**Product**
A small two-wheeled robot that steers towards the brightest lamp, sold as a workshop kit.

**Who needs it, and why**
- A regional education authority buys by tender for its secondary schools.
- Pupils build, wire and program the robot, then run it in an indoor arena. Kits are reused, so parts must come apart and be replaceable.

**Volume and price**
- 2,000 kits a year.
- Tender price below €90 a kit.

**What it must do**
- Compare the light ahead, left and right, and find the brightest lamp within the front 90°.
- Travel at 0.25 m/s or more on level boards, and cross joints with 1 mm steps.
- Offer two different treads in each kit, for the lesson on grip.
- Leave room on top for a pupil's own circuit board, 80 × 40 mm and 50 g, with 1 mm solder tails.

**Limits**
- Stores in a tray 250 × 250 mm and 150 mm high, with the supply lead unplugged.
- Mass up to 1 kg.

**Supply**
- The arenas have 16 V, 2 A d.c. outlets overhead, wired in either polarity.
- Up to 8 W in normal running.
- One switch on the robot cuts everything.
- Leads unplug, and use the 2.54 mm pitch that schools stock.

**Abuse**
- A 100 N push on the nose when it runs into a lamp's base.
- A 20 N snatch at the supply lead.
- Wheels held by hand until they stall.
- Nothing that pupils touch passes 70 °C in a 25 °C room, even then.

**Who makes it**
- A small sheet-metal and electronics workshop.
- No budget for press tools in metal, and little for moulds.
- Assembly is by hand, with ordinary tools and a soldering iron.

---

**What the arena asks of the drive**

I plan for 0.77 kg, or 7.6 N. With the motors at the back, about 5.3 N rests on the two driven wheels and 2.3 N on a front support.

A 74 mm wheel needs 65 rpm for 0.25 m/s. The hardest regular task is lifting the front support over a 1 mm step. With a 12 mm ball that takes 2.3 N × √(6² − 5²)/5 = 1.5 N of push, or 0.028 N m at each wheel. At a friction of 0.8, a tyre slips at 2.6 N × 0.8 × 0.037 m = 0.08 N m.

A stock 37 mm gearmotor gives 100 rpm and 0.1 N m rated at 12 V, so on the floor the wheels slip before the motors are overloaded. Only a hand on the wheel brings the 0.3 N m stall.

**Where the axle goes**

Two driven wheels steer by their difference in speed, and a ball castor carries the third point. An axle under the middle would turn more neatly, but the motors would split the body into two bays of 97 − 18.5 = 78.5 mm. The two boards that lie lengthwise are 80 and 84 mm long. I put the axle 46 mm behind the middle and the castor 79 mm ahead of it, which leaves one long bay.

**A folded channel for a body**

A moulded shell would need a large mould and a separate heat sink. A flat plate would need brackets for motors and switch. At 2,000 a year and €90, one laser-cut sheet with two bends does all three jobs without a press tool. It is 1 mm DC01 steel, 194 × 104 mm with 42 mm walls, powder-coated. Its area of about 33,300 mm² weighs 261 g.

The deck's height follows from the motor: 18.5 mm radius, 1.5 mm inner bend radius and 1 mm sheet put the axis 21 mm below the deck's top. With the axle 37 mm up, the deck stands at 58 mm and the walls clear the floor by 16 mm behind their front feet.

If 10 mm of the front edge takes the whole 100 N, the stress is 10 MPa, far below the steel's yield.

A lamp's base too low for the deck to touch would meet the castor, which isn't sized for this push. So each wall reaches down in front to a foot, and an 8 mm square aluminium bar is screwed between the feet as a bumper. It is flush with the deck's edge, below the cells' view and 2.5 mm above the floor, which clears the 1 mm steps. Whatever passes under it, the ball can climb: that takes up to 2.3 N × √(6² − 3.5²)/3.5 = 3.2 N, and the tyres push with 4.2 N before they slip.

In the middle of the bar's 102 mm, 100 N makes 2.55 N m, or 30 MPa. The right foot, if it takes it all alone, is 14 mm deep at its root, up to 16 mm above the push, and bears about 50 MPa. The left foot has the switch's cut-out just behind its root. The strip ahead of the cut-out is 9.3 mm wide at its narrowest, 18 mm above the push, so 1.8 N m makes about 125 MPa there, even if the steel under the cut-out takes nothing. DC01 yields at 140 MPa or more.

**Getting the second motor in**

Each motor reaches 44 mm inwards, terminals included, and its shaft 37 mm outwards from the wall's inner face. The walls are 102 mm apart inside. Pushed straight through a round hole, the second motor would need 81 mm where only 58 mm is free.

So the hole for each motor opens downwards into a 6.6 mm slot. The shaft slides up the slot, and only the 11 mm nose must pass between wall and first motor, where there are 14 mm. The same slot holds the motor's 6.2 mm lug against turning: 0.3 N m at 13 mm is 23 N. One nut on a spring washer clamps each nose.

**Wheels that come off with one screw**

The wheels are moulded ABS, both from one mould to save tooling. A D bore 20 mm long takes the torque on its flat. Half the flat carries about 270 N on some 27 mm², a mean of 10 MPa and a peak near 20, where ABS yields at about 40.

A radial M3 screw draws flat onto flat and pins the wheel endways. It sits 15 mm inboard of the wheel's middle, clear of the 20 mm rim, so a screwdriver reaches it from above, between wheel and wall. That is what the 26 mm between rim and wall is used for.

The natural rubber tyres stretch about 2 % into a channel in the rim. One has 94 fine ribs and the other 32 coarse blocks. Both fit either wheel, so the class can swap them. This costs a second tyre mould.

**A top without screw heads**

Eleven screws through the deck would stand in the way of the pupil's board. Instead, M3 studs are welded underneath, on engraved cross hairs. The welding gun needs 15 mm to a wall, and no stud is nearer. Brass pillars screw onto the studs: three of 35 mm for the castor and eight of 10 mm for boards. Holes of 4 mm under collar screws absorb the studs' errors.

On top, 1.5 mm foam strips keep solder tails off the steel. An 80 × 40 mm board rests on the cross strip and the front strip, on the right half. More foam sits on the walls, and blue tape wraps the middle of the nose edge.

**Fitting four boards**

All boards are FR4. The controller (60 × 80 mm) and supply (84 × 32 mm) fill 94 of the 102 mm between the walls, counting the 2 mm gap between them. Behind the motors only 32 mm remains, too little for the 50 × 44 mm driver board. On the deck it would take the pupil's space, so it stands outside the left wall on four clinched standoffs. It is more exposed there.

The sensor strip hangs 6 mm behind the nose with three light-dependent resistors: one straight ahead and two turned 40° outwards. The walls' raked ends open the side view. With square ends, the wall would cut it off at about 55° from straight ahead; as raked, it stays open past 80°.

**Power, heat and leads**

A diode bridge accepts either polarity and leaves about 15 V. A linear 12 V regulator is cheap but warm, so its tab is screwed to the steel wall. I estimate 13 K/W. Running, 3 V × 0.46 A = 1.4 W adds 18 K. Stalled, a little more is lost ahead of it, so 2.85 V × 0.95 A = 2.7 W adds 35 K and gives 60 °C. That leaves out the motors, which then put 2 × 9.7 V × 0.42 A = 8.1 W into the same steel.

The driver allows 0.6 A a channel against 0.42 A at stall. Its voltage drop costs about a sixth of the speed. With both wheels stalled, the drop rises to about 2.3 V and makes 2 × 2.3 V × 0.42 A = 1.9 W of heat in a chip without a heat sink.

The supply lead enters through a spare motor hole in the left wall, and a P-clip takes its pull. Motor leads rise through a 9 mm hole in the deck, which passes their two-way plugs (8 mm across corners) one at a time. The driver's other leads pass a 26 × 8 mm window in the left wall. Every lead can therefore be finished and tested on the bench.

**Order of building**

1. Weld the studs, press in standoffs and clip nut, then coat.
2. Fit the cable clip and motors while the channel is empty, and snap in the motor wires.
3. Add the board pillars, the left wall's foam, the boards, the switch and the plugs.
4. Add the castor, bumper, tether and wheels, then the rest of the foam.

For service, a wheel comes off with one screw. A motor then drops out once its nut is off, but its wires leave the clip only with the controller board removed. The boards under the deck unscrew from below, but the supply board also needs the tether unplugged, the driver board and switch taken off and its regulator screw undone, and the sensor strip needs the bumper and the castor off first.

**Check against the brief**

- Tray: met; 194 × 196 mm, and about 102 mm high over the slack leads. The supply lead comes off the robot only after its clip is unscrewed.
- Mass: met by estimate, 0.77 kg against 1 kg.
- Speed: met; 0.39 m/s at 12 V, about 0.32 behind the driver.
- 1 mm steps: met by calculation; 0.028 N m against 0.1 rated.
- Brightest lamp in the front 90°: to be tested, after trimming the cells.
- Programming by pupils: open; the model's controller board has no socket for it, and one must be added.
- Two treads: met. Unlike grip may pull the robot aside, which the light steering must correct; the lamp test has to include this.
- Pupil's board: met for room, on 1.5 mm foam; its tails must lie clear of the cable clip's rivet head, which is 0.8 mm high, and nothing fastens it.
- 16 V, either polarity: met by the planned diode bridge, which isn't drawn. Power: not shown yet; 16 V × 0.46 A = 7.4 W with the wheels slipping is an estimate only 8 % under the limit, so normal running has to be measured.
- One switch: met by the planned wiring, where it breaks the supply ahead of the bridge, rated 3 A against 0.95 A. It is also the only stop, as there is no brake.
- 2.54 mm leads: met where the robot's own leads join the boards; the motor and switch ends are soldered, and the supply lead has a barrel plug. The buyer still has to be asked whether these may stay.
- 100 N on the nose: met by calculation, at the deck's edge and at the bumper, which keeps low bases off the castor; the whole robot is to be tested.
- 20 N snatch: to be tested at the clip. It exceeds the robot's weight, so it may lift the robot, and the drop that follows needs a test too.
- Stall: met for the driver's current and the hub; the heat in driver and motors and the tyres' hold on their rims are to be tested.
- 70 °C: missed in a long stall. The regulator's tab reaches 60 °C by estimate, without the motors' heat, and the exposed driver chip would need 45 K / 1.9 W = 24 K/W or less, and it has no heat sink. Before release the chip and both motors must get thermal switches that stop the drive below 70 °C until they have cooled. Their trip points, places and wiring, which must keep the tab and the wall below 70 °C too, have to be worked out, and whether the chip needs a heat sink to stay below its trip point on the floor; a test has to show that they hold this limit in a stall and don't trip in normal running. The model doesn't have these switches.
- €90: not costed, nor are the three moulds, one for the wheels and two for the tyres; both sums are needed before the tender. The folded body, shared wheel mould, stock gearmotors and linear regulator serve it.

There are no encoders, so the robot can't hold a measured course. The deck hole has only a coated edge, which relies on the clip keeping the wires still. If they move in a trial, the hole must be widened for a grommet.

design.py (build123d, millimetres) builds the pieces and their assembly, and ends with product, the parts list, where each made piece names the folder of its shop programs. Its other words: bodies: what moves as one, the first standing still; joins: how the copies of a body hold; joints: a tree, each at 0 in the pose drawn; flexible: thin and springy; rolls: how it runs on the floor; cables: drawn only; order: each copy with the way it comes from, and how far; show: about six seconds of the product at work; set: formed after fitting; along: threaded on before the wire is fixed; yearly: how many are made in a year; spec: the ratings, loads, sizes and flows of such a product; drives: what moves each axis. Part 1 of 2:

FILE: design.py
"""Two-wheeled light-following robot: +x is forward, +y its left, the origin on the floor under the cable hole."""
import math

from build123d import *


UP = (Align.CENTER, Align.CENTER, Align.MIN)
DOWN = (Align.CENTER, Align.CENTER, Align.MAX)
DRAFT, BORE_DRAFT, LEAD_IN = 1, 0.5, 0.3

# Chassis
CHASSIS_L, CHASSIS_W, CHASSIS_H = 194, 104, 42
SHEET, BEND_R = 1, 1.5
NOSE_DROP, NOSE_RAKE = 5, 22
KNEE_R, HEEL_R = 3, 1
MOTOR_HOLE, MOTOR_HOLE_X, MOTOR_HOLE_DROP = 15.5, 46, 21
SHAFT_SLOT = 6.6  # lets the second gearmotor in past the first, and keys both
CABLE_HOLE = 9  # powder-coated edge, no grommet; the wires in it don't move
RIVET_AT, RIVET_HOLE = (24.5, -2), 2.6
MARK_R, MARK_L, MARK_W, MARK_DEPTH = 4, 2, 0.15, 0.3  # cross hairs engraved round each stud's place under the deck
WINDOW_AT, WINDOW = (28, 23.5), (26, 8)  # (x, z) in the left wall; passes the driver's leads with their plugs on

# Bumper, a square bar between the walls' front feet, which keeps low bases off the castor
BUMPER_T, BUMPER_GAP, BUMPER_L, BUMPER_THREAD_L = 8, 2.5, CHASSIS_W - 2 * SHEET, 8
BUMPER_X, BUMPER_Z = (CHASSIS_L - BUMPER_T) / 2, BUMPER_GAP + BUMPER_T / 2
FOOT_ROOT = ((62, 19), (76, 28))  # (x, z) inside the wall, where a foot's lower and upper edges start

# Wheels
TYRE_D, TYRE_W = 74, 19.4
RIBS, RIB_DEPTH, RIB_TIP, RIB_FOOT = 94, 1.3, 0.4, 2.1
BLOCKS, BLOCK_DEPTH, BLOCK_TIP, BLOCK_FOOT = 32, 1.6, 4.2, 4.8
RIM_D, RIM_BORE, RIM_W, RIM_EDGE = 68, 59, 20, 0.4
WEB, WEB_FILLET = 3, 0.8
BED_D, BED_W, BED_MOUTH = 65, 15, 16  # channel that keeps the tyre on
TYRE_STRETCH = 1.5  # the tyres are moulded 2 % under the rim
HUB_D, HUB_BORE = 14, 6
HUB_STOP_D, HUB_STOP_Z = 4.5, 2  # lip that the shaft's end stops on
HUB_REACH, HUB_PLAY, HUB_LEAD_IN = 20, 0.05, 0.5  # inner hub, with a D bore for the 6 mm D shaft, which carries the torque
HUB_SCREW_Z, HUB_SCREW_L = -15, 8  # the radial screw runs into the shaft and draws the bore's flat onto the shaft's
HUB_SEAT, HUB_SEAT_L = 5.5, 10  # flat for its collar
TRACK = 176

AXLE_X, AXLE_Z = -MOTOR_HOLE_X, TYRE_D / 2
DECK_Z = AXLE_Z + MOTOR_HOLE_DROP
CEILING_Z = DECK_Z - SHEET
WALL_Y = CHASSIS_W / 2
WHEEL_Z = TRACK / 2 - WALL_Y + SHEET

# Stock centre-shaft gearmotor, along its shaft from the wall's inner face
BOX_D, BOX_L, COVER_T, BOX_STEP = 37, 22, 2.5, 0.2
PILOT_D, PILOT_H = 15.1, 0.9
KEY_W, KEY_L, KEY_H, KEY_R = 6.2, 3, 0.8, 13
NOSE_D, NOSE_PITCH, NOSE_L, NOSE_CHAMFER = 14, 1, 11, 0.7  # M14 x 1 panel thread
RELIEF_D, RELIEF_W = 12.7, 2.5
NUT_AF, NUT_T = 21, 7  # thin nut ISO 4035
WASHER_D, WASHER_BORE, WASHER_T = 24.1, 14.2, 3  # spring washer DIN 127 B
SHAFT_D, SHAFT_FLAT, FLAT_L, SHAFT_PLAY, SHAFT_START = 6, 2.5, 22, 0.06, -5  # 6 mm D shaft, 5.5 over the flat, M3 cross hole
MOTOR_D, MOTOR_L, MOTOR_BOSS_D, MOTOR_BOSS_H = 32, 19.5, 6.5, 1.5
TAG_X, TAG_PITCH, TAG_W, TAG_T, TAG_L = 9, 7, 2, 0.5, 2.5

# Ball castor on three pillars, and the studs under the deck, which are welded so that its top stays plain
CASTOR_X, CASTOR_PCD, CASTOR_FLANGE_D, CASTOR_FLANGE_T = 79, 26, 34, 1.2
CASTOR_CUP_D, BALL_D, BALL_PROUD = 16, 12, 4
STUD_L, STUD_FLANGE_D, STUD_FLANGE_T, STUD_THREAD_Z = 6, 4.5, 1, 2  # ISO 13918 PT
PILLAR_WASHER_D, PILLAR_WASHER_BORE, PILLAR_WASHER_T = 5.6, 3.1, 1  # spring washer DIN 7980, over the run-out of the stud's thread
PILLAR_AF, PILLAR_THREAD_L = 5.5, 8
CASTOR_PILLAR_L, BOARD_PILLAR_L = 35, 10
M3_CLEAR, SCREW_L = 3.4, 6
FLOAT_HOLE = 4  # under a screw's collar: 0.5 each way, for a stud that is 0.2 off its mark and leans a degree
PILLAR_Z = CEILING_Z - STUD_FLANGE_T - PILLAR_WASHER_T
CASTOR_Z = PILLAR_Z - CASTOR_PILLAR_L

# Boards. Sockets: name: (ways, x, y, turn), KK pattern, 2.54 pitch
BOARD_T, BOARD_R = 1.6, 1
PITCH, TAIL_HOLE, TAIL_L, CONTACT = 2.54, 1.2, 1.4, 0.64
SOCKET_DEPTH, SOCKET_BASE, SOCKET_H, SOCKET_WALL = 5.8, 3.2, 10.7, 0.9
PLUG_DEPTH, PLUG_H, CONTACT_GRIP, CRIMP_ROOM = 4.8, 11.5, 0.04, 1.9
DRIVER_SIZE, DRIVER_X, DRIVER_TOP = (50, 44), 11, 72.5
DRIVER_PLUGS = {"right motor": (2, 21, 17.5, 0), "power": (3, 6, 17.5, 0), "left motor": (2, -12.5, 14.5, 0)}
DRIVER_SOCKETS = {"logic": (6, -9.5, -9, -90)}
DRIVER_HOLES, DRIVER_HOLE = [(x, y) for x in (-18, 18) for y in (-1.5, -16.5)], 3.5
STANDOFF_D, STANDOFF_L = 4.2, 8  # self-clinching, M3
CONTROLLER_SIZE, CONTROLLER_AT = (60, 80), (16, -14)
CONTROLLER_HOLES = [(x, y) for x in (-22, 25) for y in (-35, 35)]  # their studs leave the welding gun room at the right wall
CONTROLLER_SOCKETS = {"cells": (5, 25.5, 22, 90), "logic": (6, 25.5, 4, 90), "power": (2, 25.5, -14, 90)}
SUPPLY_SIZE, SUPPLY_AT = (84, 32), (18, 34)  # along the left wall, where no knock at either end reaches it
SUPPLY_HOLES = [(-37, 2), (37, 2)]
SUPPLY_SOCKETS = {"driver": (3, 3, -7, 0), "controller": (2, -26, 11, 0), "switch": (2, 36, 11, 0)}
SENSOR_SIZE, SENSOR_SETBACK = (21, 88), 6  # one strip with three circuits, behind the nose and inside the raked walls
SENSOR_HOLES = [(-5.5, -36), (-5.5, 36)]
SENSOR_NOTCH = 8.5  # round the castor's front pillars
SENSOR_SOCKETS = {"lead": (5, -6, -23, 90)}
CELL_SPREAD = 40
CELLS = {"left": (5.5, -36, -CELL_SPREAD), "centre": (7.5, 0, 0), "right": (5.5, 36, CELL_SPREAD)}  # (x, y, aim) on the hanging board; its holes set the aim
CELL_PITCH, CELL_D, CELL_T, CELL_H, CELL_LEG, CELL_HOLE, CELL_SETBACK = 5.08, 7, 2.2, 6, 0.5, 0.8, 2

# Regulator, TO-220, upright with its tab screwed to the left wall, which is its heat sink
REGULATOR_X, REGULATOR_HOLE = -15, 1.1
TAB_Y, TAB_T, TAB_HOLE_Z = 3.15, 1.3, 16
REGULATOR_AT = (REGULATOR_X, SUPPLY_AT[1] - (WALL_Y - SHEET - TAB_Y))

# Barrel jack 5.5 x 2.1 behind the left wall's spare motor hole, and the tether's angled plug
JACK_W, JACK_H, JACK_L, JACK_FRONT, JACK_AXIS = 9, 11, 14.5, 13.7, 6.5
JACK_MOUTH, JACK_DEPTH, JACK_PIN = 6.4, 9.5, 2
JACK_TABS, JACK_TAB, JACK_SLOT = [(0, 0, 0), (0, -6, 0), (4.7, -3, 90)], (2.4, 0.4, 3.5), (3, 1)
JACK_AT = (MOTOR_HOLE_X - SUPPLY_AT[0], JACK_FRONT - SUPPLY_SIZE[1] / 2)
BARREL_D, BARREL_BORE, BARREL_L, GRIP_D, GRIP_L = 5.5, 2.1, 9, 10, 16
BOOT_D, BOOT_TIP, BOOT_L, BOOT_Z, BOOT_DROOP = 7, 5, 18, 11, 20

# Stock rocker switch, snapped into the left wall at (x, z)
SWITCH_AT = (64, 23.5)
ROCKER_SWITCH_L = 15  # rim length, in front of the panel
ROCKER_SWITCH_W = 10.5  # rim width
ROCKER_SWITCH_RIM = 1.5  # rim thickness
ROCKER_SWITCH_CUT_L = 13.5  # cut-out length
ROCKER_SWITCH_CUT_W = 8.5  # cut-out width
ROCKER_SWITCH_PANEL_MIN = 0.8  # thinnest panel
ROCKER_SWITCH_PANEL_MAX = 2  # thickest panel
ROCKER_SWITCH_DEPTH = 10.5  # body depth behind the panel's front, without the tabs
ROCKER_SWITCH_TILT = 11  # tilt of the rocker to either side
ROCKER_SWITCH_TAB_W = 2.8  # width of the push-on tabs
ROCKER_SWITCH_TAB_L = 6  # length of the tabs
ROCKER_SWITCH_TABS = [[0, 0], [5, 0]]  # tabs' places, x and y

# Stock P-clip on the left wall at (x, z), which takes the tether's pull off its plug, and its self-clinching nut M4
TETHER_CLIP_AT, CLIP_GAPE = (81, 48), 0.2
P_CLIP_NYLON_D = 3  # diameter of the cable or bundle that it holds
P_CLIP_NYLON_W = 10  # width of the band
P_CLIP_NYLON_T = 1.2  # thickness of the band
P_CLIP_NYLON_BEND = 1  # inner radius of the upper leg's bend
P_CLIP_NYLON_HOLE = 4.4  # screw hole
P_CLIP_NYLON_HX = 9.5  # from the cable's axis to the screw
P_CLIP_NYLON_END = 14.5  # from the cable's axis to the legs' end
CLINCH_HOLE, CLINCH_SHANK, CLINCH_D, CLINCH_H = 5.4, 0.9, 7.9, 2

# Foam tape. Strips on the deck: (x, y, turn); on a wall: (x, z, turn)
TAPE_W, TAPE_T, TAPE_R = 12, 1.5, 0.5
SQUARE_L, TAB_L, WALL_STRIP_L, REAR_STRIP_L, CROSS_STRIP_L, FRONT_STRIP_L = 13, 26, 38, 42, 90, CHASSIS_W
SQUARE_AT, REAR_STRIP_AT, CROSS_STRIP_AT, FRONT_STRIP_AT = (-73, 20.5, 0), (-63.5, -16, -2), (15.5, 5.5, 89), (85, 0, 91)
WALL_STRIPS_AT = ((64, 44, 90), (32, 51.5, -17))
TABS_AT = ((17, 48, 90), (38, 56, 90), (60, 48, 90))
EDGE_TAPE_W, EDGE_TAPE_T, EDGE_TAPE_LAP, EDGE_TAPE_Y = 18, 0.2, 4.5, 2

# Wires, and the clip under the rivet. It is open at the side, so that the motors' wires snap in and out
CLIP_BORE, CLIP_W, CLIP_T, CLIP_REACH, CLIP_MOUTH = 4.5, 7, 1, 8, 1.5
RIVET_D, RIVET_HEAD, RIVET_HEAD_H = 2.5, 5, 0.8
WIRE_D, MOTOR_WIRE_D, TETHER_D = 1.4, 1.8, 3


def polar(radius, angle):
    return radius * math.cos(math.radians(angle)), radius * math.sin(math.radians(angle))


def lean(length, angle=DRAFT):
    return length * math.tan(math.radians(angle))


def section(*points):
    """Half section (r, z) of a round piece."""
    with BuildSketch(Plane.XZ) as sketch:
        Polygon(*points, align=None)
    return sketch.sketch


CASTOR_HOLES = [polar(CASTOR_PCD / 2, 60 + 120 * k) for k in range(3)]
SENSOR_X = CHASSIS_L / 2 - SENSOR_SETBACK - SENSOR_SIZE[0] / 2
SENSOR_NOTCHES = [(CASTOR_X + x - SENSOR_X, y) for x, y in CASTOR_HOLES if x > 0]


# ---------------------------------------------------------------- chassis

def wall_outline():
    """A side wall with its motor holes, from the deck's top (y = 0) down."""
    end, heel = CHASSIS_L / 2, CHASSIS_L / 2 - NOSE_RAKE
    with BuildSketch() as wall:
        Polygon((-end, 0), (-end, -NOSE_DROP), (-heel, -CHASSIS_H), (heel, -CHASSIS_H), (end, -NOSE_DROP), (end, 0), align=None)
        fillet(wall.vertices().group_by(Axis.Y)[1], KNEE_R)
        with Locations((-MOTOR_HOLE_X, -MOTOR_HOLE_DROP), (MOTOR_HOLE_X, -MOTOR_HOLE_DROP)):
            Circle(MOTOR_HOLE / 2, mode=Mode.SUBTRACT)
        with Locations((AXLE_X, -MOTOR_HOLE_DROP)):
            Rectangle(SHAFT_SLOT, CHASSIS_H, align=(Align.CENTER, Align.MAX), mode=Mode.SUBTRACT)
        fillet(wall.vertices().group_by(Axis.Y)[0], HEEL_R)
        with Locations((0, -DECK_Z)):  # the front foot
            Polygon(FOOT_ROOT[0], (end - BUMPER_T, BUMPER_GAP), (end, BUMPER_GAP), (end, BUMPER_GAP + BUMPER_T), FOOT_ROOT[1], align=None)
        corners = wall.vertices().group_by(Axis.Y)
        fillet(corners[0] + corners[1], HEEL_R)
        with Locations((BUMPER_X, BUMPER_Z - DECK_Z)):
            Circle(M3_CLEAR / 2, mode=Mode.SUBTRACT)
    return wall.sketch


def left_wall_holes():
    """What only the left wall has, drawn like the wall."""
    with BuildSketch() as holes:
        with Locations((0, -DECK_Z)):
            with Locations(WINDOW_AT):
                SlotOverall(*WINDOW)
            with Locations(SWITCH_AT):
                Rectangle(ROCKER_SWITCH_CUT_L, ROCKER_SWITCH_CUT_W)
            for places, diameter in ((DRIVER_POSTS, STANDOFF_D), ([SINK_SCREW], FLOAT_HOLE), ([TETHER_SEAT], CLINCH_HOLE)):
                with Locations(*[(place.position.X, place.position.Z) for place in places]):
                    Circle(diameter / 2)
    return holes.sketch


def channel(width, depth, thickness, radius):
    """Section of a folded U that hangs from y = 0."""
    with BuildSketch() as shape:
        Rectangle(width, depth, align=(Align.CENTER, Align.MAX))
        with Locations((0, -thickness)):
            Rectangle(width - 2 * thickness, depth, align=(Align.CENTER, Align.MAX), mode=Mode.SUBTRACT)
        fillet(shape.vertices().group_by(Axis.Y)[-2], radius)
        fillet(shape.vertices().group_by(Axis.Y)[-1], radius + thickness)
    return shape.sketch


def make_chassis():
    """Its cut edges are deburred by brush, to 0.2, before it is bent and coated; the clinch holes stay sharp."""
    with BuildPart() as chassis:
        extrude(Plane.YZ * channel(CHASSIS_W, DECK_Z, SHEET, BEND_R), amount=CHASSIS_L / 2, both=True)
        extrude(Plane.XZ * wall_outline(), amount=CHASSIS_W, both=True, mode=Mode.INTERSECT)
        Hole(CABLE_HOLE / 2)
        with Locations(RIVET_AT):
            Hole(RIVET_HOLE / 2)
        extrude(Plane.XZ.offset(-WALL_Y) * left_wall_holes(), amount=SHEET, dir=(0, -1, 0), mode=Mode.SUBTRACT)
        with BuildSketch(Plane.XY.offset(-SHEET)):
            with Locations(*STUDS), PolarLocations(MARK_R, 4):
                Rectangle(MARK_L, MARK_W)
        extrude(amount=MARK_DEPTH, mode=Mode.SUBTRACT)
    return chassis.part


# ---------------------------------------------------------------- wheels

def shaft_room():
    """The D bore. Its flat is straight, so that the wheel runs true on it; its round gives the core its draft."""
    with BuildPart() as room:
        Cone((SHAFT_D + HUB_PLAY) / 2 + lean(HUB_REACH, BORE_DRAFT), (SHAFT_D + HUB_PLAY) / 2, HUB_REACH, align=DOWN)
        with Locations((SHAFT_FLAT, 0)):
            Box(HUB_D, HUB_D, HUB_REACH, align=(Align.MIN, Align.CENTER, Align.MAX), mode=Mode.SUBTRACT)
    return room.part


def hub_screw_room(length):
    """The radial screw's hole and seat, from the bore's flat out to the given radius."""
    with BuildPart() as room:
        with Locations((HUB_SEAT, 0, -HUB_REACH)):
            Box(length - HUB_SEAT, HUB_D, HUB_SEAT_L, align=(Align.MIN, Align.CENTER, Align.MIN))
        fillet(room.edges().filter_by(Axis.Y).group_by(Axis.Z)[-1].sort_by(Axis.X)[0], WEB_FILLET)
        with Locations(Location((SHAFT_FLAT, 0, HUB_SCREW_Z), (0, 90, 0))):
            Cylinder(M3_CLEAR / 2, length - SHAFT_FLAT, align=UP)
    return room.part


def make_wheel():
    face, web, hub, bore = RIM_W / 2, WEB / 2, HUB_D / 2, HUB_BORE / 2
    rim = [(RIM_BORE / 2 - lean(face - web), web), (RIM_BORE / 2, face), (RIM_D / 2, face), (RIM_D / 2, BED_MOUTH / 2), (BED_D / 2, BED_W / 2)]
    with BuildPart() as wheel:
        revolve(section((HUB_STOP_D / 2, 0), (HUB_STOP_D / 2, HUB_STOP_Z), (bore - lean(face), HUB_STOP_Z), (bore, face - LEAD_IN), (bore + LEAD_IN, face),
                        (hub - lean(face - web), face), (hub, web), *rim, *[(r, -z) for r, z in reversed(rim)],
                        (hub, -web), (hub - lean(HUB_REACH - web), -HUB_REACH), (0, -HUB_REACH), (0, 0)), axis=Axis.Z)
        for height, radius in ((web, WEB_FILLET), (face, RIM_EDGE)):
            fillet([edge for edge in wheel.edges().filter_by(GeomType.CIRCLE) if abs(abs(edge.center().Z) - height) < 0.01 and edge.radius > HUB_BORE], radius)
        add(shaft_room(), mode=Mode.SUBTRACT)
        chamfer(wheel.faces().sort_by(Axis.Z)[0].inner_wires()[0].edges(), HUB_LEAD_IN)
        add(hub_screw_room(HUB_D), mode=Mode.SUBTRACT)
    return wheel.part


def tread_outline(count, depth, tip, foot):
    root = TYRE_D / 2 - depth
    with BuildSketch() as tread:
        Circle(root)
        with PolarLocations(0, count):
            Polygon((root - 0.1, -foot / 2), (TYRE_D / 2, -tip / 2), (TYRE_D / 2, tip / 2), (root - 0.1, foot / 2), align=None)
        if tip > depth:  # wide blocks follow the wheel's round
            Circle(TYRE_D / 2, mode=Mode.INTERSECT)
    return tread.sketch


def tyre_room():
    """What a tyre leaves free for the rim."""
    side = [((RIM_D - TYRE_STRETCH) / 2, TYRE_W / 2), ((RIM_D - TYRE_STRETCH) / 2, BED_MOUTH / 2), ((BED_D - TYRE_STRETCH) / 2, BED_W / 2)]
    return section((0, TYRE_W / 2), *side, *[(r, -z) for r, z in reversed(side)], (0, -TYRE_W / 2))


def tyre(*tread):
    with BuildPart() as ring:
        extrude(Plane.XY.offset(-TYRE_W / 2) * tread_outline(*tread), amount=TYRE_W)
        revolve(tyre_room(), axis=Axis.Z, mode=Mode.SUBTRACT)
    return ring.part


def make_ribbed_tyre():
    return tyre(RIBS, RIB_DEPTH, RIB_TIP, RIB_FOOT)


def make_block_tyre():
    return tyre(BLOCKS, BLOCK_DEPTH, BLOCK_TIP, BLOCK_FOOT)


# ---------------------------------------------------------------- bought parts of the drives

def make_gearmotor():
    box, can, nose, tail = BOX_D / 2, MOTOR_D / 2, NOSE_D / 2, -BOX_L - MOTOR_L
    with BuildPart() as case:
        revolve(section((0, tail - MOTOR_BOSS_H), (MOTOR_BOSS_D / 2, tail - MOTOR_BOSS_H), (MOTOR_BOSS_D / 2, tail), (can, tail), (can, -BOX_L),
                        (box - BOX_STEP, -BOX_L), (box - BOX_STEP, -COVER_T), (box, -COVER_T), (box, 0), (PILOT_D / 2, 0), (PILOT_D / 2, PILOT_H),
                        (RELIEF_D / 2, PILOT_H), (RELIEF_D / 2, PILOT_H + RELIEF_W), (nose, PILOT_H + RELIEF_W), (nose, NOSE_L - NOSE_CHAMFER),
                        (nose - NOSE_CHAMFER, NOSE_L), (0, NOSE_L)), axis=Axis.Z)
        with BuildSketch():  # the lug that stops it turning
            with Locations((-KEY_R, 0)):
                RectangleRounded(KEY_L, KEY_W, 0.8)
        extrude(amount=KEY_H)
        with Locations(*[(TAG_X, y, tail) for y, _ in row(2, TAG_PITCH)]):
            Box(TAG_W, TAG_T, TAG_L, align=DOWN)
        with Locations((0, 0, NOSE_L)):
            Hole((SHAFT_D + SHAFT_PLAY) / 2, NOSE_L - SHAFT_START + SHAFT_PLAY)
    return case.part


def make_output_shaft():
    with BuildPart() as shaft:
        with Locations((0, 0, SHAFT_START)):
            Cylinder(SHAFT_D / 2, WHEEL_Z - SHAFT_START, align=UP)
        chamfer(shaft.edges().sort_by(Axis.Z)[-1], LEAD_IN)
        with Locations((SHAFT_FLAT, 0, WHEEL_Z)):
            Box(SHAFT_D, SHAFT_D, FLAT_L, align=(Align.MIN, Align.CENTER, Align.MAX), mode=Mode.SUBTRACT)
        with Locations(Location((0, 0, WHEEL_Z + HUB_SCREW_Z), (0, 90, 0))):
            Hole(1.5)
    return shaft.part


def ring(outside, bore, height):
    with BuildPart() as piece:
        Cylinder(outside / 2, height, align=UP)
        Hole(bore / 2)
    return piece.part


def hexagon(flats, height, bore, turn=0):
    with BuildPart() as piece:
        Cylinder(0.59 * flats, height, align=UP)
        chamfer(piece.edges().filter_by(GeomType.CIRCLE), min(0.08 * flats, height / 4))
        with BuildSketch():
            RegularPolygon(flats / 2, 6, major_radius=False, rotation=turn)
        extrude(amount=height, mode=Mode.INTERSECT)
        Hole(bore / 2)
    return piece.part


def cross_recess(width):
    with BuildSketch() as cross:
        Rectangle(width, width / 4)
        Rectangle(width / 4, width)
    return cross.sketch


def collar_screw(size, length):
    """DIN 967."""
    collar, thickness, head, height = {3: (7.5, 0.7, 5.6, 2.35), 4: (10, 1, 7.5, 3.05)}[size]
    with BuildPart() as screw:
        Cylinder(head / 2, height, align=UP)
        fillet(screw.edges().sort_by(Axis.Z)[-1], height / 2)
        Cylinder(collar / 2, thickness, align=UP)
        Cylinder(size / 2, length, align=DOWN)
        chamfer(screw.edges().sort_by(Axis.Z)[0], 0.12 * size)
        extrude(Plane.XY.offset(height) * cross_recess(size), amount=-height / 2, mode=Mode.SUBTRACT)
    return screw.part


# ---------------------------------------------------------------- castor and fixings

def make_castor_cup():
    centre = CASTOR_Z - BALL_D / 2
    with BuildPart() as cup:
        Cylinder(CASTOR_CUP_D / 2, CASTOR_Z - BALL_PROUD, align=UP)
        fillet(cup.edges().sort_by(Axis.Z)[-1], 2)
        Cylinder(CASTOR_FLANGE_D / 2, CASTOR_FLANGE_T, align=UP)
        with Locations(*CASTOR_HOLES):
            Hole(FLOAT_HOLE / 2)
        with Locations((0, 0, centre)):
            Sphere(BALL_D / 2 + 0.04, mode=Mode.SUBTRACT)
    return cup.part


def make_castor_ball():
    with BuildPart() as ball:
        Sphere(BALL_D / 2)
    return ball.part


def make_bumper():
    """It lies along y, tapped at both ends."""
    with BuildPart() as bar:
        Box(BUMPER_T, BUMPER_L, BUMPER_T)
        with Locations(*[Location((0, y, 0), (90, 0, 0)) for y in (-BUMPER_L / 2, BUMPER_L / 2)]):
            Cylinder(1.5, 2 * BUMPER_THREAD_L, mode=Mode.SUBTRACT)
    return bar.part


def make_weld_stud():
    with BuildPart() as stud:
        Cylinder(1.5, STUD_L, align=UP)
        chamfer(stud.edges().sort_by(Axis.Z)[-1], LEAD_IN)
        Cylinder(STUD_FLANGE_D / 2, STUD_FLANGE_T, align=UP)
    return stud.part


def make_castor_pillar():
    with BuildPart() as pillar:
        add(hexagon(PILLAR_AF, CASTOR_PILLAR_L, 3))
        with Locations((0, 0, PILLAR_THREAD_L)):
            Cylinder(1.5, CASTOR_PILLAR_L - 2 * PILLAR_THREAD_L, align=UP)
    return pillar.part


def split_washer(outside, bore, thickness):
    """DIN 127 B or DIN 7980, pressed flat; free, it stands twice as high."""
    with BuildPart() as washer:
        add(ring(outside, bore, thickness))
        with Locations(Location((outside / 2, 0, thickness / 2), (30, 0, 0))):
            Box(outside, 0.3 * thickness, 3 * thickness, mode=Mode.SUBTRACT)
    return washer.part


def make_clinch_nut():
    with BuildPart() as nut:
        Cylinder(CLINCH_D / 2, CLINCH_H, align=UP)
        Cylinder(CLINCH_HOLE / 2, CLINCH_SHANK, align=DOWN)
        Hole(2)
    return nut.part


def make_cable_clip():
    """The wires run along x."""
    loop = CLIP_BORE / 2 + CLIP_T
    with BuildPart() as clip:
        with BuildSketch(Plane.YZ):
            with Locations((-CLIP_W / 2, 0)):
                Rectangle(CLIP_REACH + CLIP_W / 2, 2 * CLIP_T, align=(Align.MIN, Align.MIN))
            with Locations((CLIP_REACH, loop)):
                Circle(loop)
                Circle(CLIP_BORE / 2, mode=Mode.SUBTRACT)
                Rectangle(2 * loop, CLIP_MOUTH, align=(Align.MIN, Align.CENTER), mode=Mode.SUBTRACT)
        extrude(amount=CLIP_W / 2, both=True)
        fillet(clip.edges().filter_by(Axis.Z).group_by(Axis.Y)[0], 3)
        Hole(RIVET_HOLE / 2)
    return clip.part


def make_p_clip_nylon_band():
    r, b = P_CLIP_NYLON_D / 2 + P_CLIP_NYLON_T / 2, P_CLIP_NYLON_BEND + P_CLIP_NYLON_T / 2  # to the middle of the band: the loop, the upper leg's bend
    zl, zu = r + P_CLIP_NYLON_T / 2, 1.5 * P_CLIP_NYLON_T + 0.2
    fall = math.asin((zl - zu - b) / (r + b))
    xb = (r + b) * math.cos(fall)
    deg = math.degrees(fall)
    with BuildPart() as band:
        with BuildLine(Plane.XZ) as path:
            Line((P_CLIP_NYLON_END, P_CLIP_NYLON_T / 2), (0, P_CLIP_NYLON_T / 2))
            CenterArc((0, zl), r, -90, -270 - deg)
            CenterArc((xb, zu + b), b, 180 - deg, 90 + deg)
            Line((xb, zu), (P_CLIP_NYLON_END, zu))
        with BuildSketch(Plane(origin=(P_CLIP_NYLON_END, 0, P_CLIP_NYLON_T / 2), x_dir=(0, 1, 0), z_dir=(-1, 0, 0))):
            Rectangle(P_CLIP_NYLON_W, P_CLIP_NYLON_T)
        sweep(path=path.line)
        with Locations((P_CLIP_NYLON_HX, 0)):
            Cylinder(P_CLIP_NYLON_HOLE / 2, 10, mode=Mode.SUBTRACT)
        fillet(band.edges().filter_by(Axis.Z).group_by(Axis.X)[-1], 0.4 * P_CLIP_NYLON_W)  # the legs' rounded ends
    return band.part


def make_rivet():
    grip = SHEET + 2 * CLIP_T
    with BuildPart() as rivet:
        Cylinder(RIVET_HEAD / 2, RIVET_HEAD_H, align=UP)
        fillet(rivet.edges().sort_by(Axis.Z)[-1], 0.6)
        Cylinder(RIVET_D / 2, grip, align=DOWN)
        with Locations((0, 0, -grip)):
            Cylinder(0.8 * RIVET_D, 1, align=DOWN)
    return rivet.part


# ---------------------------------------------------------------- boards and what stands on them

def row(ways, pitch=PITCH):
    return [((k - (ways - 1) / 2) * pitch, 0) for k in range(ways)]


def plain_outline(size):
    with BuildSketch() as outline:
        RectangleRounded(*size, BOARD_R)
    return outline.sketch


def sensor_outline():
    with BuildSketch() as outline:
        Rectangle(*SENSOR_SIZE)
        with Locations(*SENSOR_NOTCHES), Locations((SENSOR_NOTCH / 2, 0)):
            SlotOverall(2 * SENSOR_NOTCH, SENSOR_NOTCH, mode=Mode.SUBTRACT)
        fillet(outline.vertices().group_by(Axis.X)[0] + outline.vertices().group_by(Axis.X)[-1], BOARD_R)
    return outline.sketch


def board(outline, sockets, *drillings, slots=()):
    """drillings: (places, diameter)."""
    with BuildPart() as bare:
        with BuildSketch():
            add(outline)
            for ways, x, y, turn in sockets:
                with Locations(Location((x, y), turn)), Locations(*row(ways)):
                    Circle(TAIL_HOLE / 2, mode=Mode.SUBTRACT)
            for places, diameter in drillings:
                with Locations(*places):
                    Circle(diameter / 2, mode=Mode.SUBTRACT)
            for place in slots:
                with Locations(place):
                    SlotOverall(*JACK_SLOT, mode=Mode.SUBTRACT)
        extrude(amount=BOARD_T)
    return bare.part


def make_driver_board():
    return board(plain_outline(DRIVER_SIZE), [*DRIVER_PLUGS.values(), *DRIVER_SOCKETS.values()], (DRIVER_HOLES, DRIVER_HOLE))


def make_controller_board():
    return board(plain_outline(CONTROLLER_SIZE), CONTROLLER_SOCKETS.values(), (CONTROLLER_HOLES, FLOAT_HOLE))


def make_supply_board():
    legs = [at(*REGULATOR_AT) * at(x) for x, _ in row(3)]
    slots = [at(*JACK_AT) * at(x, y, 0, turn) for x, y, turn in JACK_TABS]
    return board(plain_outline(SUPPLY_SIZE), SUPPLY_SOCKETS.values(), (SUPPLY_HOLES, FLOAT_HOLE), (legs, REGULATOR_HOLE), slots=slots)


def make_sensor_board():
    legs = [at(x, y, 0, aim) * at(y=leg) for x, y, aim in CELLS.values() for leg, _ in row(2, CELL_PITCH)]
    return board(sensor_outline(), SENSOR_SOCKETS.values(), (SENSOR_HOLES, FLOAT_HOLE), (legs, CELL_HOLE))


def socket(ways):
    with BuildPart() as header:
        Box(ways * PITCH, SOCKET_DEPTH, SOCKET_BASE, align=UP)
        with Locations((0, (SOCKET_WALL - SOCKET_DEPTH) / 2)):  # the wall that keys the plug
            Box((ways - 1) * PITCH, SOCKET_WALL, SOCKET_H, align=UP)
        with Locations(*[(x, y, -BOARD_T - TAIL_L) for x, y in row(ways)]):
            Box(CONTACT, CONTACT, SOCKET_H + BOARD_T + TAIL_L, align=UP)
    return header.part


def plug(ways):
    back = SOCKET_WALL - SOCKET_DEPTH / 2
    with BuildPart() as housing:
        with BuildSketch(Plane.XY.offset(SOCKET_BASE)):
            with Locations((0, back)):
                Rectangle(ways * PITCH + 0.5, PLUG_DEPTH, align=(Align.CENTER, Align.MIN))
            with Locations(*[(side * (ways * PITCH / 2 - 0.25), back) for side in (-1, 1)]):  # polarising ribs
                Rectangle(1, SOCKET_WALL, align=(Align.CENTER, Align.MAX))
        extrude(amount=PLUG_H)
        with Locations(*[(x, y, SOCKET_BASE) for x, y in row(ways)]):
            Box(CONTACT - CONTACT_GRIP, CONTACT - CONTACT_GRIP, PLUG_H, align=UP, mode=Mode.SUBTRACT)
        with Locations(*[(x, y, SOCKET_H) for x, y in row(ways)]):
            Box(CRIMP_ROOM, CRIMP_ROOM, PLUG_H, align=UP, mode=Mode.SUBTRACT)
    return housing.part


def make_light_cell():
    """Its legs are bent back, then forward, so that it looks along +x."""
    tail = -BOARD_T - TAIL_L
    with BuildPart() as cell:
        with BuildSketch(Plane.YZ.offset(-CELL_SETBACK)):
            with Locations((0, CELL_H)):
                Circle(CELL_D / 2)
                Rectangle(CELL_D, CELL_D - 1, mode=Mode.INTERSECT)
        extrude(amount=CELL_T)
        for y, _ in row(2, CELL_PITCH):
            with BuildLine():
                FilletPolyline((0, y, tail), (0, y, 0.8), (-CELL_SETBACK - 1.5, y, 1.5), (-CELL_SETBACK - 1.5, y, CELL_H), (0.5 - CELL_SETBACK, y, CELL_H), radius=0.6)
            with BuildSketch(Plane(origin=(0, y, tail))):
                Circle(CELL_LEG / 2)
            sweep()
    return cell.part


def make_regulator():
    with BuildPart() as regulator:
        with Locations((0, TAB_Y, 3.5)):
            Box(10, TAB_T, 15.4, align=(Align.CENTER, Align.MAX, Align.MIN))
            Box(10, 4.4, 9, align=(Align.CENTER, Align.MAX, Align.MIN))
        with Locations(*[(x, y, -BOARD_T - TAIL_L) for x, y in row(3)]):
            Box(0.8, 0.5, 4 + BOARD_T + TAIL_L, align=UP)
        with Locations(Location((0, 0, TAB_HOLE_Z), (90, 0, 0))):
            Hole(1.8)
    return regulator.part


def make_power_jack():
    """Its mouth faces -y."""
    with BuildPart() as jack:
        with Locations((0, -JACK_FRONT)):
            Box(JACK_W, JACK_L, JACK_H, align=(Align.CENTER, Align.MIN, Align.MIN))
        with Locations(*[at(x, y, 1, turn) for x, y, turn in JACK_TABS]):
            Box(JACK_TAB[0], JACK_TAB[1] + 0.1, JACK_TAB[2] + 1, align=DOWN)
        with Locations(Location((0, JACK_DEPTH - JACK_FRONT, JACK_AXIS), (90, 0, 0))):
            Cylinder(JACK_MOUTH / 2, JACK_DEPTH, align=UP, mode=Mode.SUBTRACT)
            Cylinder(JACK_PIN / 2, JACK_DEPTH - 1, align=UP)
    return jack.part


def make_tether_plug():
    """The cord leaves along +x."""
    with BuildPart() as angled:
        Cylinder(GRIP_D / 2, GRIP_L, align=UP)
        fillet(angled.edges().sort_by(Axis.Z)[-1], 1)
        with Locations(Location((0, 0, BOOT_Z), (0, 90, 0))):
            Cone(BOOT_D / 2, BOOT_TIP / 2, BOOT_L, align=UP)
        Cylinder(BARREL_D / 2, BARREL_L, align=DOWN)
        with BuildSketch():  # the bore, with the two leaves of its fork contact
            Circle(BARREL_BORE / 2)
            Rectangle(JACK_PIN - CONTACT_GRIP, BARREL_D, mode=Mode.INTERSECT)
        extrude(amount=-BARREL_L, mode=Mode.SUBTRACT)
    return angled.part


def make_rocker_switch_housing():
    with BuildPart() as housing:
        with Locations((0, 0, ROCKER_SWITCH_RIM / 2)):
            Box(ROCKER_SWITCH_L, ROCKER_SWITCH_W, ROCKER_SWITCH_RIM)
        fillet(housing.edges().filter_by(Axis.Z), 1)
        chamfer(housing.faces().sort_by(Axis.Z)[-1].edges(), 0.5)
        with Locations((0, 0, -ROCKER_SWITCH_DEPTH / 2)):
            Box(ROCKER_SWITCH_CUT_L - 0.3, ROCKER_SWITCH_CUT_W - 0.3, ROCKER_SWITCH_DEPTH)
        with BuildSketch(Plane.XZ):  # snap wedges at both ends; their slopes take every panel thickness
            end = ROCKER_SWITCH_CUT_L / 2 - 0.2
            Polygon((end, -ROCKER_SWITCH_PANEL_MIN), (end + 0.75, -ROCKER_SWITCH_PANEL_MAX - 0.4), (end, -ROCKER_SWITCH_DEPTH * 0.65), align=None)
            mirror(about=Plane.YZ)
        extrude(amount=ROCKER_SWITCH_CUT_W * 0.22, both=True)
        with Locations((0, 0, -2.5 - ROCKER_SWITCH_L / 10)):  # well for the rocker
            Box(ROCKER_SWITCH_CUT_L - 2.3, ROCKER_SWITCH_CUT_W - 1.7, ROCKER_SWITCH_L, align=(Align.CENTER, Align.CENTER, Align.MIN), mode=Mode.SUBTRACT)
        with Locations(Location((0, 0, ROCKER_SWITCH_RIM / 2), (90, 0, 0))):
            Cylinder(0.65, ROCKER_SWITCH_CUT_W - 0.8, mode=Mode.SUBTRACT)  # the rocker's pivots snap in here
        with Locations(*[(x, y, -ROCKER_SWITCH_DEPTH - ROCKER_SWITCH_TAB_L / 2) for x, y in ROCKER_SWITCH_TABS]):
            Box(0.8, ROCKER_SWITCH_TAB_W, ROCKER_SWITCH_TAB_L)
        with Locations(*[Location((x, y, -ROCKER_SWITCH_DEPTH - ROCKER_SWITCH_TAB_L * 0.6), (0, 90, 0)) for x, y in ROCKER_SWITCH_TABS]):
            Cylinder(ROCKER_SWITCH_TAB_W / 7, 2, mode=Mode.SUBTRACT)
    return housing.part


def make_rocker_switch_rocker():
    r, slope = ROCKER_SWITCH_CUT_L / 2 - 1.3, math.tan(math.radians(ROCKER_SWITCH_TILT))
    top = ROCKER_SWITCH_RIM / 2 + 0.3  # height of the V's bottom above the pivot
    with BuildPart() as level:
        with BuildSketch(Plane.XZ):
            Circle(r)
            Polygon((0, top), (r, top + r * slope), (r, -2), (-r, -2), (-r, top + r * slope), align=None, mode=Mode.INTERSECT)
        extrude(amount=ROCKER_SWITCH_CUT_W / 2 - 1, both=True)
        with Locations(Location((0, 0, 0), (90, 0, 0))):
            Cylinder(0.6, ROCKER_SWITCH_CUT_W - 0.9)
        with BuildSketch(Plane(Location((0.55 * r, 0, top + 0.55 * r * slope), (0, -ROCKER_SWITCH_TILT, 0)))):
            Rectangle(r * 0.4, 0.6)  # I: on
        extrude(amount=-0.2, mode=Mode.SUBTRACT)
        with BuildSketch(Plane(Location((-0.55 * r, 0, top + 0.55 * r * slope), (0, ROCKER_SWITCH_TILT, 0)))):
            Circle(r * 0.2)  # O: off
            Circle(r * 0.2 - 0.5, mode=Mode.SUBTRACT)
        extrude(amount=-0.2, mode=Mode.SUBTRACT)
    with BuildPart() as rocker:
        with Locations(Location((0, 0, ROCKER_SWITCH_RIM / 2), (0, -ROCKER_SWITCH_TILT, 0))):
            add(level.part)
    return rocker.part


# ---------------------------------------------------------------- tape

def tape(length, thickness=TAPE_T):
    with BuildPart() as strip:
        with BuildSketch():
            RectangleRounded(length, TAPE_W, TAPE_R)
        extrude(amount=thickness)
    return strip.part


def make_tape_square():
    return tape(SQUARE_L)


def make_tape_tab():
    return tape(TAB_L)


def make_wall_strip():
    return tape(WALL_STRIP_L)


def make_rear_strip():
    return tape(REAR_STRIP_L)


def make_cross_strip():
    return tape(CROSS_STRIP_L)


def make_front_strip():
    return tape(FRONT_STRIP_L)


def make_edge_tape():
    with BuildPart() as wrap:
        with Locations((EDGE_TAPE_T, 0, -SHEET / 2)):
            Box(EDGE_TAPE_LAP, EDGE_TAPE_W, SHEET + 2 * EDGE_TAPE_T, align=(Align.MAX, Align.CENTER, Align.CENTER))
        Box(2 * EDGE_TAPE_LAP, 2 * EDGE_TAPE_W, SHEET, align=(Align.MAX, Align.CENTER, Align.MAX), mode=Mode.SUBTRACT)
    return wrap.part


# ---------------------------------------------------------------- places

def at(x=0, y=0, z=0, turn=0):
    return Location((x, y, z), (0, 0, turn))


def hanging(x, y, z, turn=0):
    """Upside down under the deck."""
    return at(x, y, z, turn) * Rot(180, 0, 0)


def on_deck(x, y, turn):
    return at(x, y, DECK_Z, turn)


def on_wall(side, x, z, turn=0, gap=0):
    return Plane(origin=(x, side * (WALL_Y + gap), z), x_dir=(-side, 0, 0), z_dir=(0, side, 0)).location * at(turn=turn)


SIDES = {"right": -1, "left": 1}
DRIVES = [Plane(origin=(AXLE_X, side * (WALL_Y - SHEET), AXLE_Z), x_dir=(0, 0, 1), z_dir=(0, side, 0)).location for side in SIDES.values()]
MOTORS = [drive * at(z=-BOX_L) for drive in DRIVES]
WHEELS = [drive * at(z=WHEEL_Z) for drive in DRIVES]

BOARD_Z = PILLAR_Z - BOARD_PILLAR_L
CASTOR = hanging(CASTOR_X, 0, CASTOR_Z)
SUPPLY = hanging(*SUPPLY_AT, BOARD_Z)
CONTROLLER = hanging(*CONTROLLER_AT, BOARD_Z, 90)
SENSOR = hanging(SENSOR_X, 0, BOARD_Z)
DRIVER = on_wall(1, DRIVER_X, DRIVER_TOP - DRIVER_SIZE[1] / 2, gap=STANDOFF_L - SHEET)
REGULATOR = SUPPLY * at(*REGULATOR_AT, BOARD_T, 180)
SINK_SCREW = REGULATOR * Pos(0, TAB_Y + SHEET, TAB_HOLE_Z) * Rot(-90, 0, 0)
JACK = SUPPLY * at(*JACK_AT, BOARD_T)
TETHER_PLUG = JACK * Pos(0, -JACK_FRONT, JACK_AXIS) * Rot(90, 0, 0) * at(turn=BOOT_DROOP)
TETHER_CLIP = on_wall(1, *TETHER_CLIP_AT)
TETHER_SEAT = TETHER_CLIP * at(P_CLIP_NYLON_HX)
SWITCH = on_wall(1, *SWITCH_AT)
CLIP = hanging(*RIVET_AT, CEILING_Z)
BUMPER_ENDS = [on_wall(side, BUMPER_X, BUMPER_Z) for side in SIDES.values()]
CASTOR_POSTS = [CASTOR * at(x, y) for x, y in CASTOR_HOLES]
BOARD_POSTS = [place * at(x, y) for place, holes in ((SUPPLY, SUPPLY_HOLES), (CONTROLLER, CONTROLLER_HOLES), (SENSOR, SENSOR_HOLES)) for x, y in holes]
DRIVER_POSTS = [DRIVER * at(x, y) for x, y in DRIVER_HOLES]
STUDS = [(post.position.X, post.position.Y) for post in CASTOR_POSTS + BOARD_POSTS]


def sockets_on(name, place, sockets, behind=False):
    face = Rot(0, 180, 0) if behind else at(z=BOARD_T)
    return {(name, use): (ways, place * at(x, y, 0, turn) * face) for use, (ways, x, y, turn) in sockets.items()}


SOCKETS = {**sockets_on("Supply board-1", SUPPLY, SUPPLY_SOCKETS), **sockets_on("Controller board-1", CONTROLLER, CONTROLLER_SOCKETS),
           **sockets_on("Driver board-1", DRIVER, DRIVER_PLUGS, behind=True), **sockets_on("Driver board-1", DRIVER, DRIVER_SOCKETS),
           **sockets_on("Sensor board-1", SENSOR, SENSOR_SOCKETS)}
WAY_COUNTS = (2, 3, 5, 6)


def sockets_of(ways):
    return {key: place for key, (count, place) in SOCKETS.items() if count == ways}


# ---------------------------------------------------------------- wiring

def point(place, x=0, y=0, z=0):
    return (place * Pos(x, y, z)).position


def plug_end(board_name, use):
    """Middle of a plug's row of contacts, the way its wires leave, the step from one wire to the next, and how far they run straight."""
    place = SOCKETS[board_name, use][1]
    return point(place, z=SOCKET_H), point(place, z=1) - point(place), point(place, x=PITCH) - point(place), SOCKET_BASE + PLUG_H - SOCKET_H


def motor_end(motor):
    return point(motor, TAG_X, 0, -MOTOR_L - TAG_L / 2), point(motor, x=1) - point(motor), point(motor, y=TAG_PITCH) - point(motor), TAG_W / 2


def switch_end():
    first, second = (point(SWITCH, x, y, -ROCKER_SWITCH_DEPTH - ROCKER_SWITCH_TAB_L / 2) for x, y in ROCKER_SWITCH_TABS)
    return (first + second) / 2, point(SWITCH, z=-1) - point(SWITCH), first - second, ROCKER_SWITCH_TAB_L / 2


def lead(start, way, end, colours, size=WIRE_D):
    """Wires side by side from one end to the other, pin 1 to pin 1, through the points of their way."""
    path = [start[0] + start[1] * start[3], *map(Vector, way), end[0] + end[1] * end[3]]
    heads = [start[1], *[((b - a).normalized() + (c - b).normalized()).normalized() for a, b, c in zip(path, path[1:], path[2:])], -end[1]]
    across = [start[2].normalized()]
    for head in heads[1:]:
        across.append((across[-1] - head * across[-1].dot(head)).normalized())
    twist = across[-1].get_signed_angle(end[2], heads[-1])
    steps = [side.rotate(Axis((0, 0, 0), head), twist * k / (len(path) - 1)) * size for k, (side, head) in enumerate(zip(across, heads))]
    stations = [(start[0], start[2], start[1]), (path[0], start[2], start[1]), *list(zip(path, steps, heads))[1:-1], (path[-1], end[2], -end[1]), (end[0], end[2], -end[1])]
    return [{"d": size, "finish": f"{colour} plastic",
             "through": [["chassis", [round(v, 2) for v in spot + step * offset], [round(v, 3) for v in head]] for spot, step, head in stations]}
            for colour, (offset, _) in zip(colours, row(len(colours), 1))]


def loose_lead(start, ways, end, colours, size=WIRE_D):
    """The same, with a way of its own for each wire."""
    def single(side, offset):
        return side[0] + side[2] * offset, *side[1:]

    return [wire for (offset, _), way, colour in zip(row(len(ways), 1), ways, colours)
            for wire in lead(single(start, offset), way, single(end, offset), [colour], size)]


def beside(way, across, over, twist=0):
    """The way of one wire of a bundle, which starts level and may twist as it goes."""
    path = [Vector(spot) for spot in way]
    side, moved = (path[1] - path[0]).cross(Vector(0, 0, 1)), []
    for k, (before, spot, after) in enumerate(zip([path[0], *path], path, [*path[1:], path[-1]])):
        head = (after - before).normalized()
        side = (side - head * side.dot(head)).normalized()
        moved.append(spot + (side * across + side.cross(head) * over).rotate(Axis((0, 0, 0), head), twist * k / (len(path) - 1)))
    return moved


def tether():
    """Only its first stretch, from the plug through the clip and upward."""
    loop, up = [point(TETHER_CLIP, 0, side * P_CLIP_NYLON_W / 2, P_CLIP_NYLON_D / 2 + P_CLIP_NYLON_T) for side in (-1, 1)], Vector(0, 0, 1)
    stations = [(point(TETHER_PLUG, BOOT_L, 0, BOOT_Z), point(TETHER_PLUG, x=1) - point(TETHER_PLUG)), *[(Vector(spot), up) for spot in loop + TETHER_WAY]]
    return {"d": TETHER_D, "finish": "black rubber", "through": [["chassis", [round(v, 2) for v in spot], [round(v, 3) for v in head]] for spot, head in stations]}


RED, BLACK, BROWN, YELLOW, BLUE = "#c8303c", "#1c1c1c", "#8a6248", "#d9a030", "#4f6f8f"
TETHER_WAY = [(83, 56, 72), (77, 57, 115)]
# All four motor wires run forward through the clip, and back to the deck hole. Each: first point, place in the bundle, last points.
MOTOR_BUNDLE = [(-13, -5, 51.5), (-6.5, -7.5, 51), (9, -10, 53.75), (20, -10, 53.75), (29, -10, 53.75), (40.5, -9.5, 53.5), (44, -2.5, 53.5), (37.5, 6.5, 53), (28, 6.5, 53.5), (15, 2.5, 52), (6, 0.5, 50.5), (2, 0, 52.5), (-0.5, 0, 57.5)]
MOTOR_WIRES = [((-39.5, -8, 52), (1, -1), (-1.5, 4, 69), (-5, 15, 75), (-11, 31, 69.5)), ((-45, -6.5, 54), (1, 1), (0.5, 5, 68.5), (-3, 15, 74), (-8.5, 31, 69.5)),
               ((-45, 5.5, 54), (-1, 1), (4, 1, 68), (8, 14, 75), (20.5, 31, 67)), ((-39.5, 6.5, 52.5), (-1, -1), (2, 0, 69.5), (10, 13, 76.5), (23.5, 31, 67))]
# The driver's six inputs hang slack, three in an arch and three in loops (y, z) over the deck, all behind the nose and out of the cells' sight.
LOOP_X = 94
LOGIC_LOOPS = [[(28.5, 61), (17, 66.5), (4, 68), (-9, 72.5), (-20.5, 78), (-24, 72.5), (-15.5, 66.5), (0, 64), (13, 59.5)],
               [(26, 61.5), (10, 65), (-3.5, 71), (-18, 77.5), (-21.5, 73), (-16.5, 66.5), (-2, 63), (12, 59.5)],
               [(42, 62.5), (32, 69.5), (21, 76), (7, 80), (-6.5, 86.5), (-22, 91.5), (-25, 86), (-19.5, 79.5), (-5, 70), (11, 63.5), (26, 59.5)]]
WAYS = {
    "arch": [(27, 82.5, 46.5), (36, 80.5, 52.5), (48.5, 72, 72), (62, 70, 94), (78, 68, 100), (90, 66, 88), (92, 65, 71.5), (84, 63.5, 60)],
    "loops out": [(30, 85.5, 41), (41.5, 81.5, 44.5), (72.5, 76.5, 52.5), (91.5, 67, 62.5), (94, 51.5, 61)],
    "loops back": [(94, 39.5, 59.5), (94, 51.5, 59), (92, 57, 54.5), (85, 62, 51.5)],
    "logic": [(68.5, 59.5, 51), (63, 58.5, 50.5), (45.5, 56, 51.5), (37.5, 56.5, 44.5), (36, 58, 31.5), (34.5, 55, 24.5), (34.5, 50.5, 22.5), (34.5, 37.5, 23.5), (21, 20.5, 19), (19.5, 14.5, 22)],
    "driver supply": [(22, 44, 22.5), (22.5, 51.5, 22.5), (18.5, 56, 29.5), (9.5, 55.5, 42.5), (3, 55, 58.5), (-3, 51.5, 62), (-9.5, 39.5, 60.5), (-4, 27.5, 61), (3, 28, 65), (5, 36.5, 68.5)],
    "controller supply": [(-5, 22, 21.5), (-1.5, 17, 20), (1, 12.5, 24.5)],
    "switch": [(58.5, 22.5, 23.5), (62, 25, 22), (63, 29, 22)],
    "cells": [(71.5, 25, 22), (65, 27.5, 18.5), (53.5, 31, 18), (42.5, 28, 17.5), (38, 18.5, 18), (38, 13.5, 22)],
}


def cables():
    supply, controller, driver = "Supply board-1", "Controller board-1", "Driver board-1"
    motors = [[first, *beside(MOTOR_BUNDLE, across * MOTOR_WIRE_D / 2, over * MOTOR_WIRE_D / 2), *last] for first, (across, over), *last in MOTOR_WIRES]
    slack = [beside(WAYS["arch"], 0, -step, 180) for step, _ in row(3, WIRE_D)]
    slack += [[*beside(WAYS["loops out"], 0, -step, 90), *[(LOOP_X + step, y, z) for y, z in loop], *beside(WAYS["loops back"], step, 0, 90)]
              for (step, _), loop in zip(row(3, WIRE_D), LOGIC_LOOPS)]
    logic = [[*way, *beside(WAYS["logic"], 0, -step)] for (step, _), way in zip(row(6, WIRE_D), slack)]
    return [
        *loose_lead(motor_end(MOTORS[0]), motors[:2], plug_end(driver, "right motor"), [RED, BLACK], MOTOR_WIRE_D),
        *loose_lead(motor_end(MOTORS[1]), motors[2:], plug_end(driver, "left motor"), [RED, BLACK], MOTOR_WIRE_D),
        *lead(plug_end(supply, "driver"), WAYS["driver supply"], plug_end(driver, "power"), [BROWN, BLACK, RED]),
        *lead(plug_end(supply, "controller"), WAYS["controller supply"], plug_end(controller, "power"), [RED, BLACK]),
        *lead(plug_end(supply, "switch"), WAYS["switch"], switch_end(), [RED, RED]),
        *loose_lead(plug_end(driver, "logic"), logic, plug_end(controller, "logic"), [BLACK, BROWN, RED, BLUE, YELLOW, RED]),
        *lead(plug_end("Sensor board-1", "lead"), WAYS["cells"], plug_end(controller, "cells"), [RED, YELLOW, BROWN, BLUE, BLACK]),
        tether(),
    ]

if __name__ == "__main__":
    wheel, gearmotor, shaft = make_wheel(), make_gearmotor(), make_output_shaft()
    nose_washer, nose_nut = split_washer(WASHER_D, WASHER_BORE, WASHER_T), hexagon(NUT_AF, NUT_T, NOSE_D)
    hub_screw, screw, standoff = collar_screw(3, HUB_SCREW_L), collar_screw(3, SCREW_L), ring(STANDOFF_D, 3, STANDOFF_L)
    stud, castor_pillar, board_pillar = make_weld_stud(), make_castor_pillar(), hexagon(PILLAR_AF, BOARD_PILLAR_L, 3, 30)
    pillar_washer = split_washer(PILLAR_WASHER_D, PILLAR_WASHER_BORE, PILLAR_WASHER_T)
    cell, tab, wall_strip = make_light_cell(), make_tape_tab(), make_wall_strip()
    headers, plugs = {ways: socket(ways) for ways in WAY_COUNTS}, {ways: plug(ways) for ways in WAY_COUNTS}

    assembly = Compound(children=[
        at(z=DECK_Z) * make_chassis(),  # Chassis-1
        *[place * wheel for place in WHEELS],  # Wheel
        WHEELS[0] * at(turn=180) * make_ribbed_tyre(),  # Ribbed tyre-1
        WHEELS[1] * make_block_tyre(),  # Block tyre-1
        *[place * Pos(HUB_SEAT, 0, HUB_SCREW_Z) * Rot(0, 90, 0) * hub_screw for place in WHEELS],  # Hub screw
        *[drive * gearmotor for drive in DRIVES],  # Gearmotor
        *[drive * shaft for drive in DRIVES],  # Output shaft
        *[drive * at(z=SHEET) * nose_washer for drive in DRIVES],  # Nose washer
        *[drive * at(z=SHEET + WASHER_T) * nose_nut for drive in DRIVES],  # Nose nut
        *[hanging(x, y, CEILING_Z) * stud for x, y in STUDS],  # Weld stud
        *[at(x, y, PILLAR_Z) * pillar_washer for x, y in STUDS],  # Pillar washer
        *[post * at(z=-CASTOR_PILLAR_L) * castor_pillar for post in CASTOR_POSTS],  # Castor pillar
        CASTOR * make_castor_cup(),  # Castor cup-1
        at(CASTOR_X, 0, BALL_D / 2) * make_castor_ball(),  # Castor ball-1
        *[post * at(z=CASTOR_FLANGE_T) * screw for post in CASTOR_POSTS],  # Castor screw
        at(BUMPER_X, 0, BUMPER_Z) * make_bumper(),  # Bumper-1
        *[place * screw for place in BUMPER_ENDS],  # Bumper screw
        *[post * at(z=-BOARD_PILLAR_L) * board_pillar for post in BOARD_POSTS],  # Board pillar
        *[post * at(z=-STANDOFF_L) * standoff for post in DRIVER_POSTS],  # Driver standoff
        *[post * at(z=BOARD_T) * screw for post in BOARD_POSTS + DRIVER_POSTS],  # Board screw
        SUPPLY * make_supply_board(),  # Supply board-1
        REGULATOR * make_regulator(),  # Regulator-1
        SINK_SCREW * screw,  # Sink screw-1
        SINK_SCREW * at(z=-SHEET - TAB_T) * Rot(180, 0, 0) * hexagon(5.5, 2.4, 3),  # Sink nut-1
        JACK * make_power_jack(),  # Power jack-1
        TETHER_PLUG * make_tether_plug(),  # Tether plug-1
        TETHER_CLIP * make_p_clip_nylon_band(),  # Tether clip-1
        TETHER_SEAT * at(z=2 * P_CLIP_NYLON_T + CLIP_GAPE) * collar_screw(4, SCREW_L),  # Tether screw-1
        TETHER_SEAT * at(z=-SHEET) * Rot(180, 0, 0) * make_clinch_nut(),  # Tether nut-1
        SWITCH * make_rocker_switch_housing(),  # Switch housing-1
        SWITCH * make_rocker_switch_rocker(),  # Switch rocker-1
        CONTROLLER * make_controller_board(),  # Controller board-1
        DRIVER * make_driver_board(),  # Driver board-1
        SENSOR * make_sensor_board(),  # Sensor board-1
        *[SENSOR * at(x, y, BOARD_T, aim) * cell for x, y, aim in CELLS.values()],  # Light cell
        *[place * headers[2] for place in sockets_of(2).values()],  # Socket 2 way
        *[place * headers[3] for place in sockets_of(3).values()],  # Socket 3 way
        *[place * headers[5] for place in sockets_of(5).values()],  # Socket 5 way
        *[place * headers[6] for place in sockets_of(6).values()],  # Socket 6 way
        *[place * plugs[2] for place in sockets_of(2).values()],  # Plug 2 way
        *[place * plugs[3] for place in sockets_of(3).values()],  # Plug 3 way
        *[place * plugs[5] for place in sockets_of(5).values()],  # Plug 5 way
        *[place * plugs[6] for place in sockets_of(6).values()],  # Plug 6 way
        CLIP * make_cable_clip(),  # Cable clip-1
        at(*RIVET_AT, DECK_Z) * make_rivet(),  # Clip rivet-1
        on_deck(*SQUARE_AT) * make_tape_square(),  # Tape square-1
        on_deck(*REAR_STRIP_AT) * make_rear_strip(),  # Rear strip-1
        on_deck(*CROSS_STRIP_AT) * make_cross_strip(),  # Cross strip-1
        on_deck(*FRONT_STRIP_AT) * make_front_strip(),  # Front strip-1
        *[on_wall(-1, *spot) * wall_strip for spot in WALL_STRIPS_AT],  # Wall strip
        *[on_wall(1, *spot) * tab for spot in TABS_AT],  # Tape tab
        at(CHASSIS_L / 2, EDGE_TAPE_Y, DECK_Z) * make_edge_tape(),  # Edge tape-1
    ])


# ---------------------------------------------------------------- product

def copies(name, count, first=1):
    return [f"{name}-{k}" for k in range(first, first + count)]


def connector(kind, key):
    ways = SOCKETS[key][0]
    return f"{kind} {ways} way-{list(sockets_of(ways)).index(key) + 1}"


def heading(place, x=0, y=0, z=0):
    return [round(v, 4) for v in point(place, x, y, z) - point(place)]


def put(names, way=None, travel=15):
    step = {"put": [names] if isinstance(names, str) else names}
    return step if way is None else {**step, "from": way, "travel": travel}


def thread(male, size, pitch, start, end):
    return {"male": male, "d": size, "pitch": pitch, "from": start, "to": end}


def bought_screw(size, length):
    return {"bought": f"pan head screw with collar M{size} x {length}, DIN 967, nylon locking patch", "material": "zinc steel", "finish": "zinc steel",
            "threads": [thread(True, size, {3: 0.5, 4: 0.7}[size], [0, 0, 0], [0, 0, -length])]}
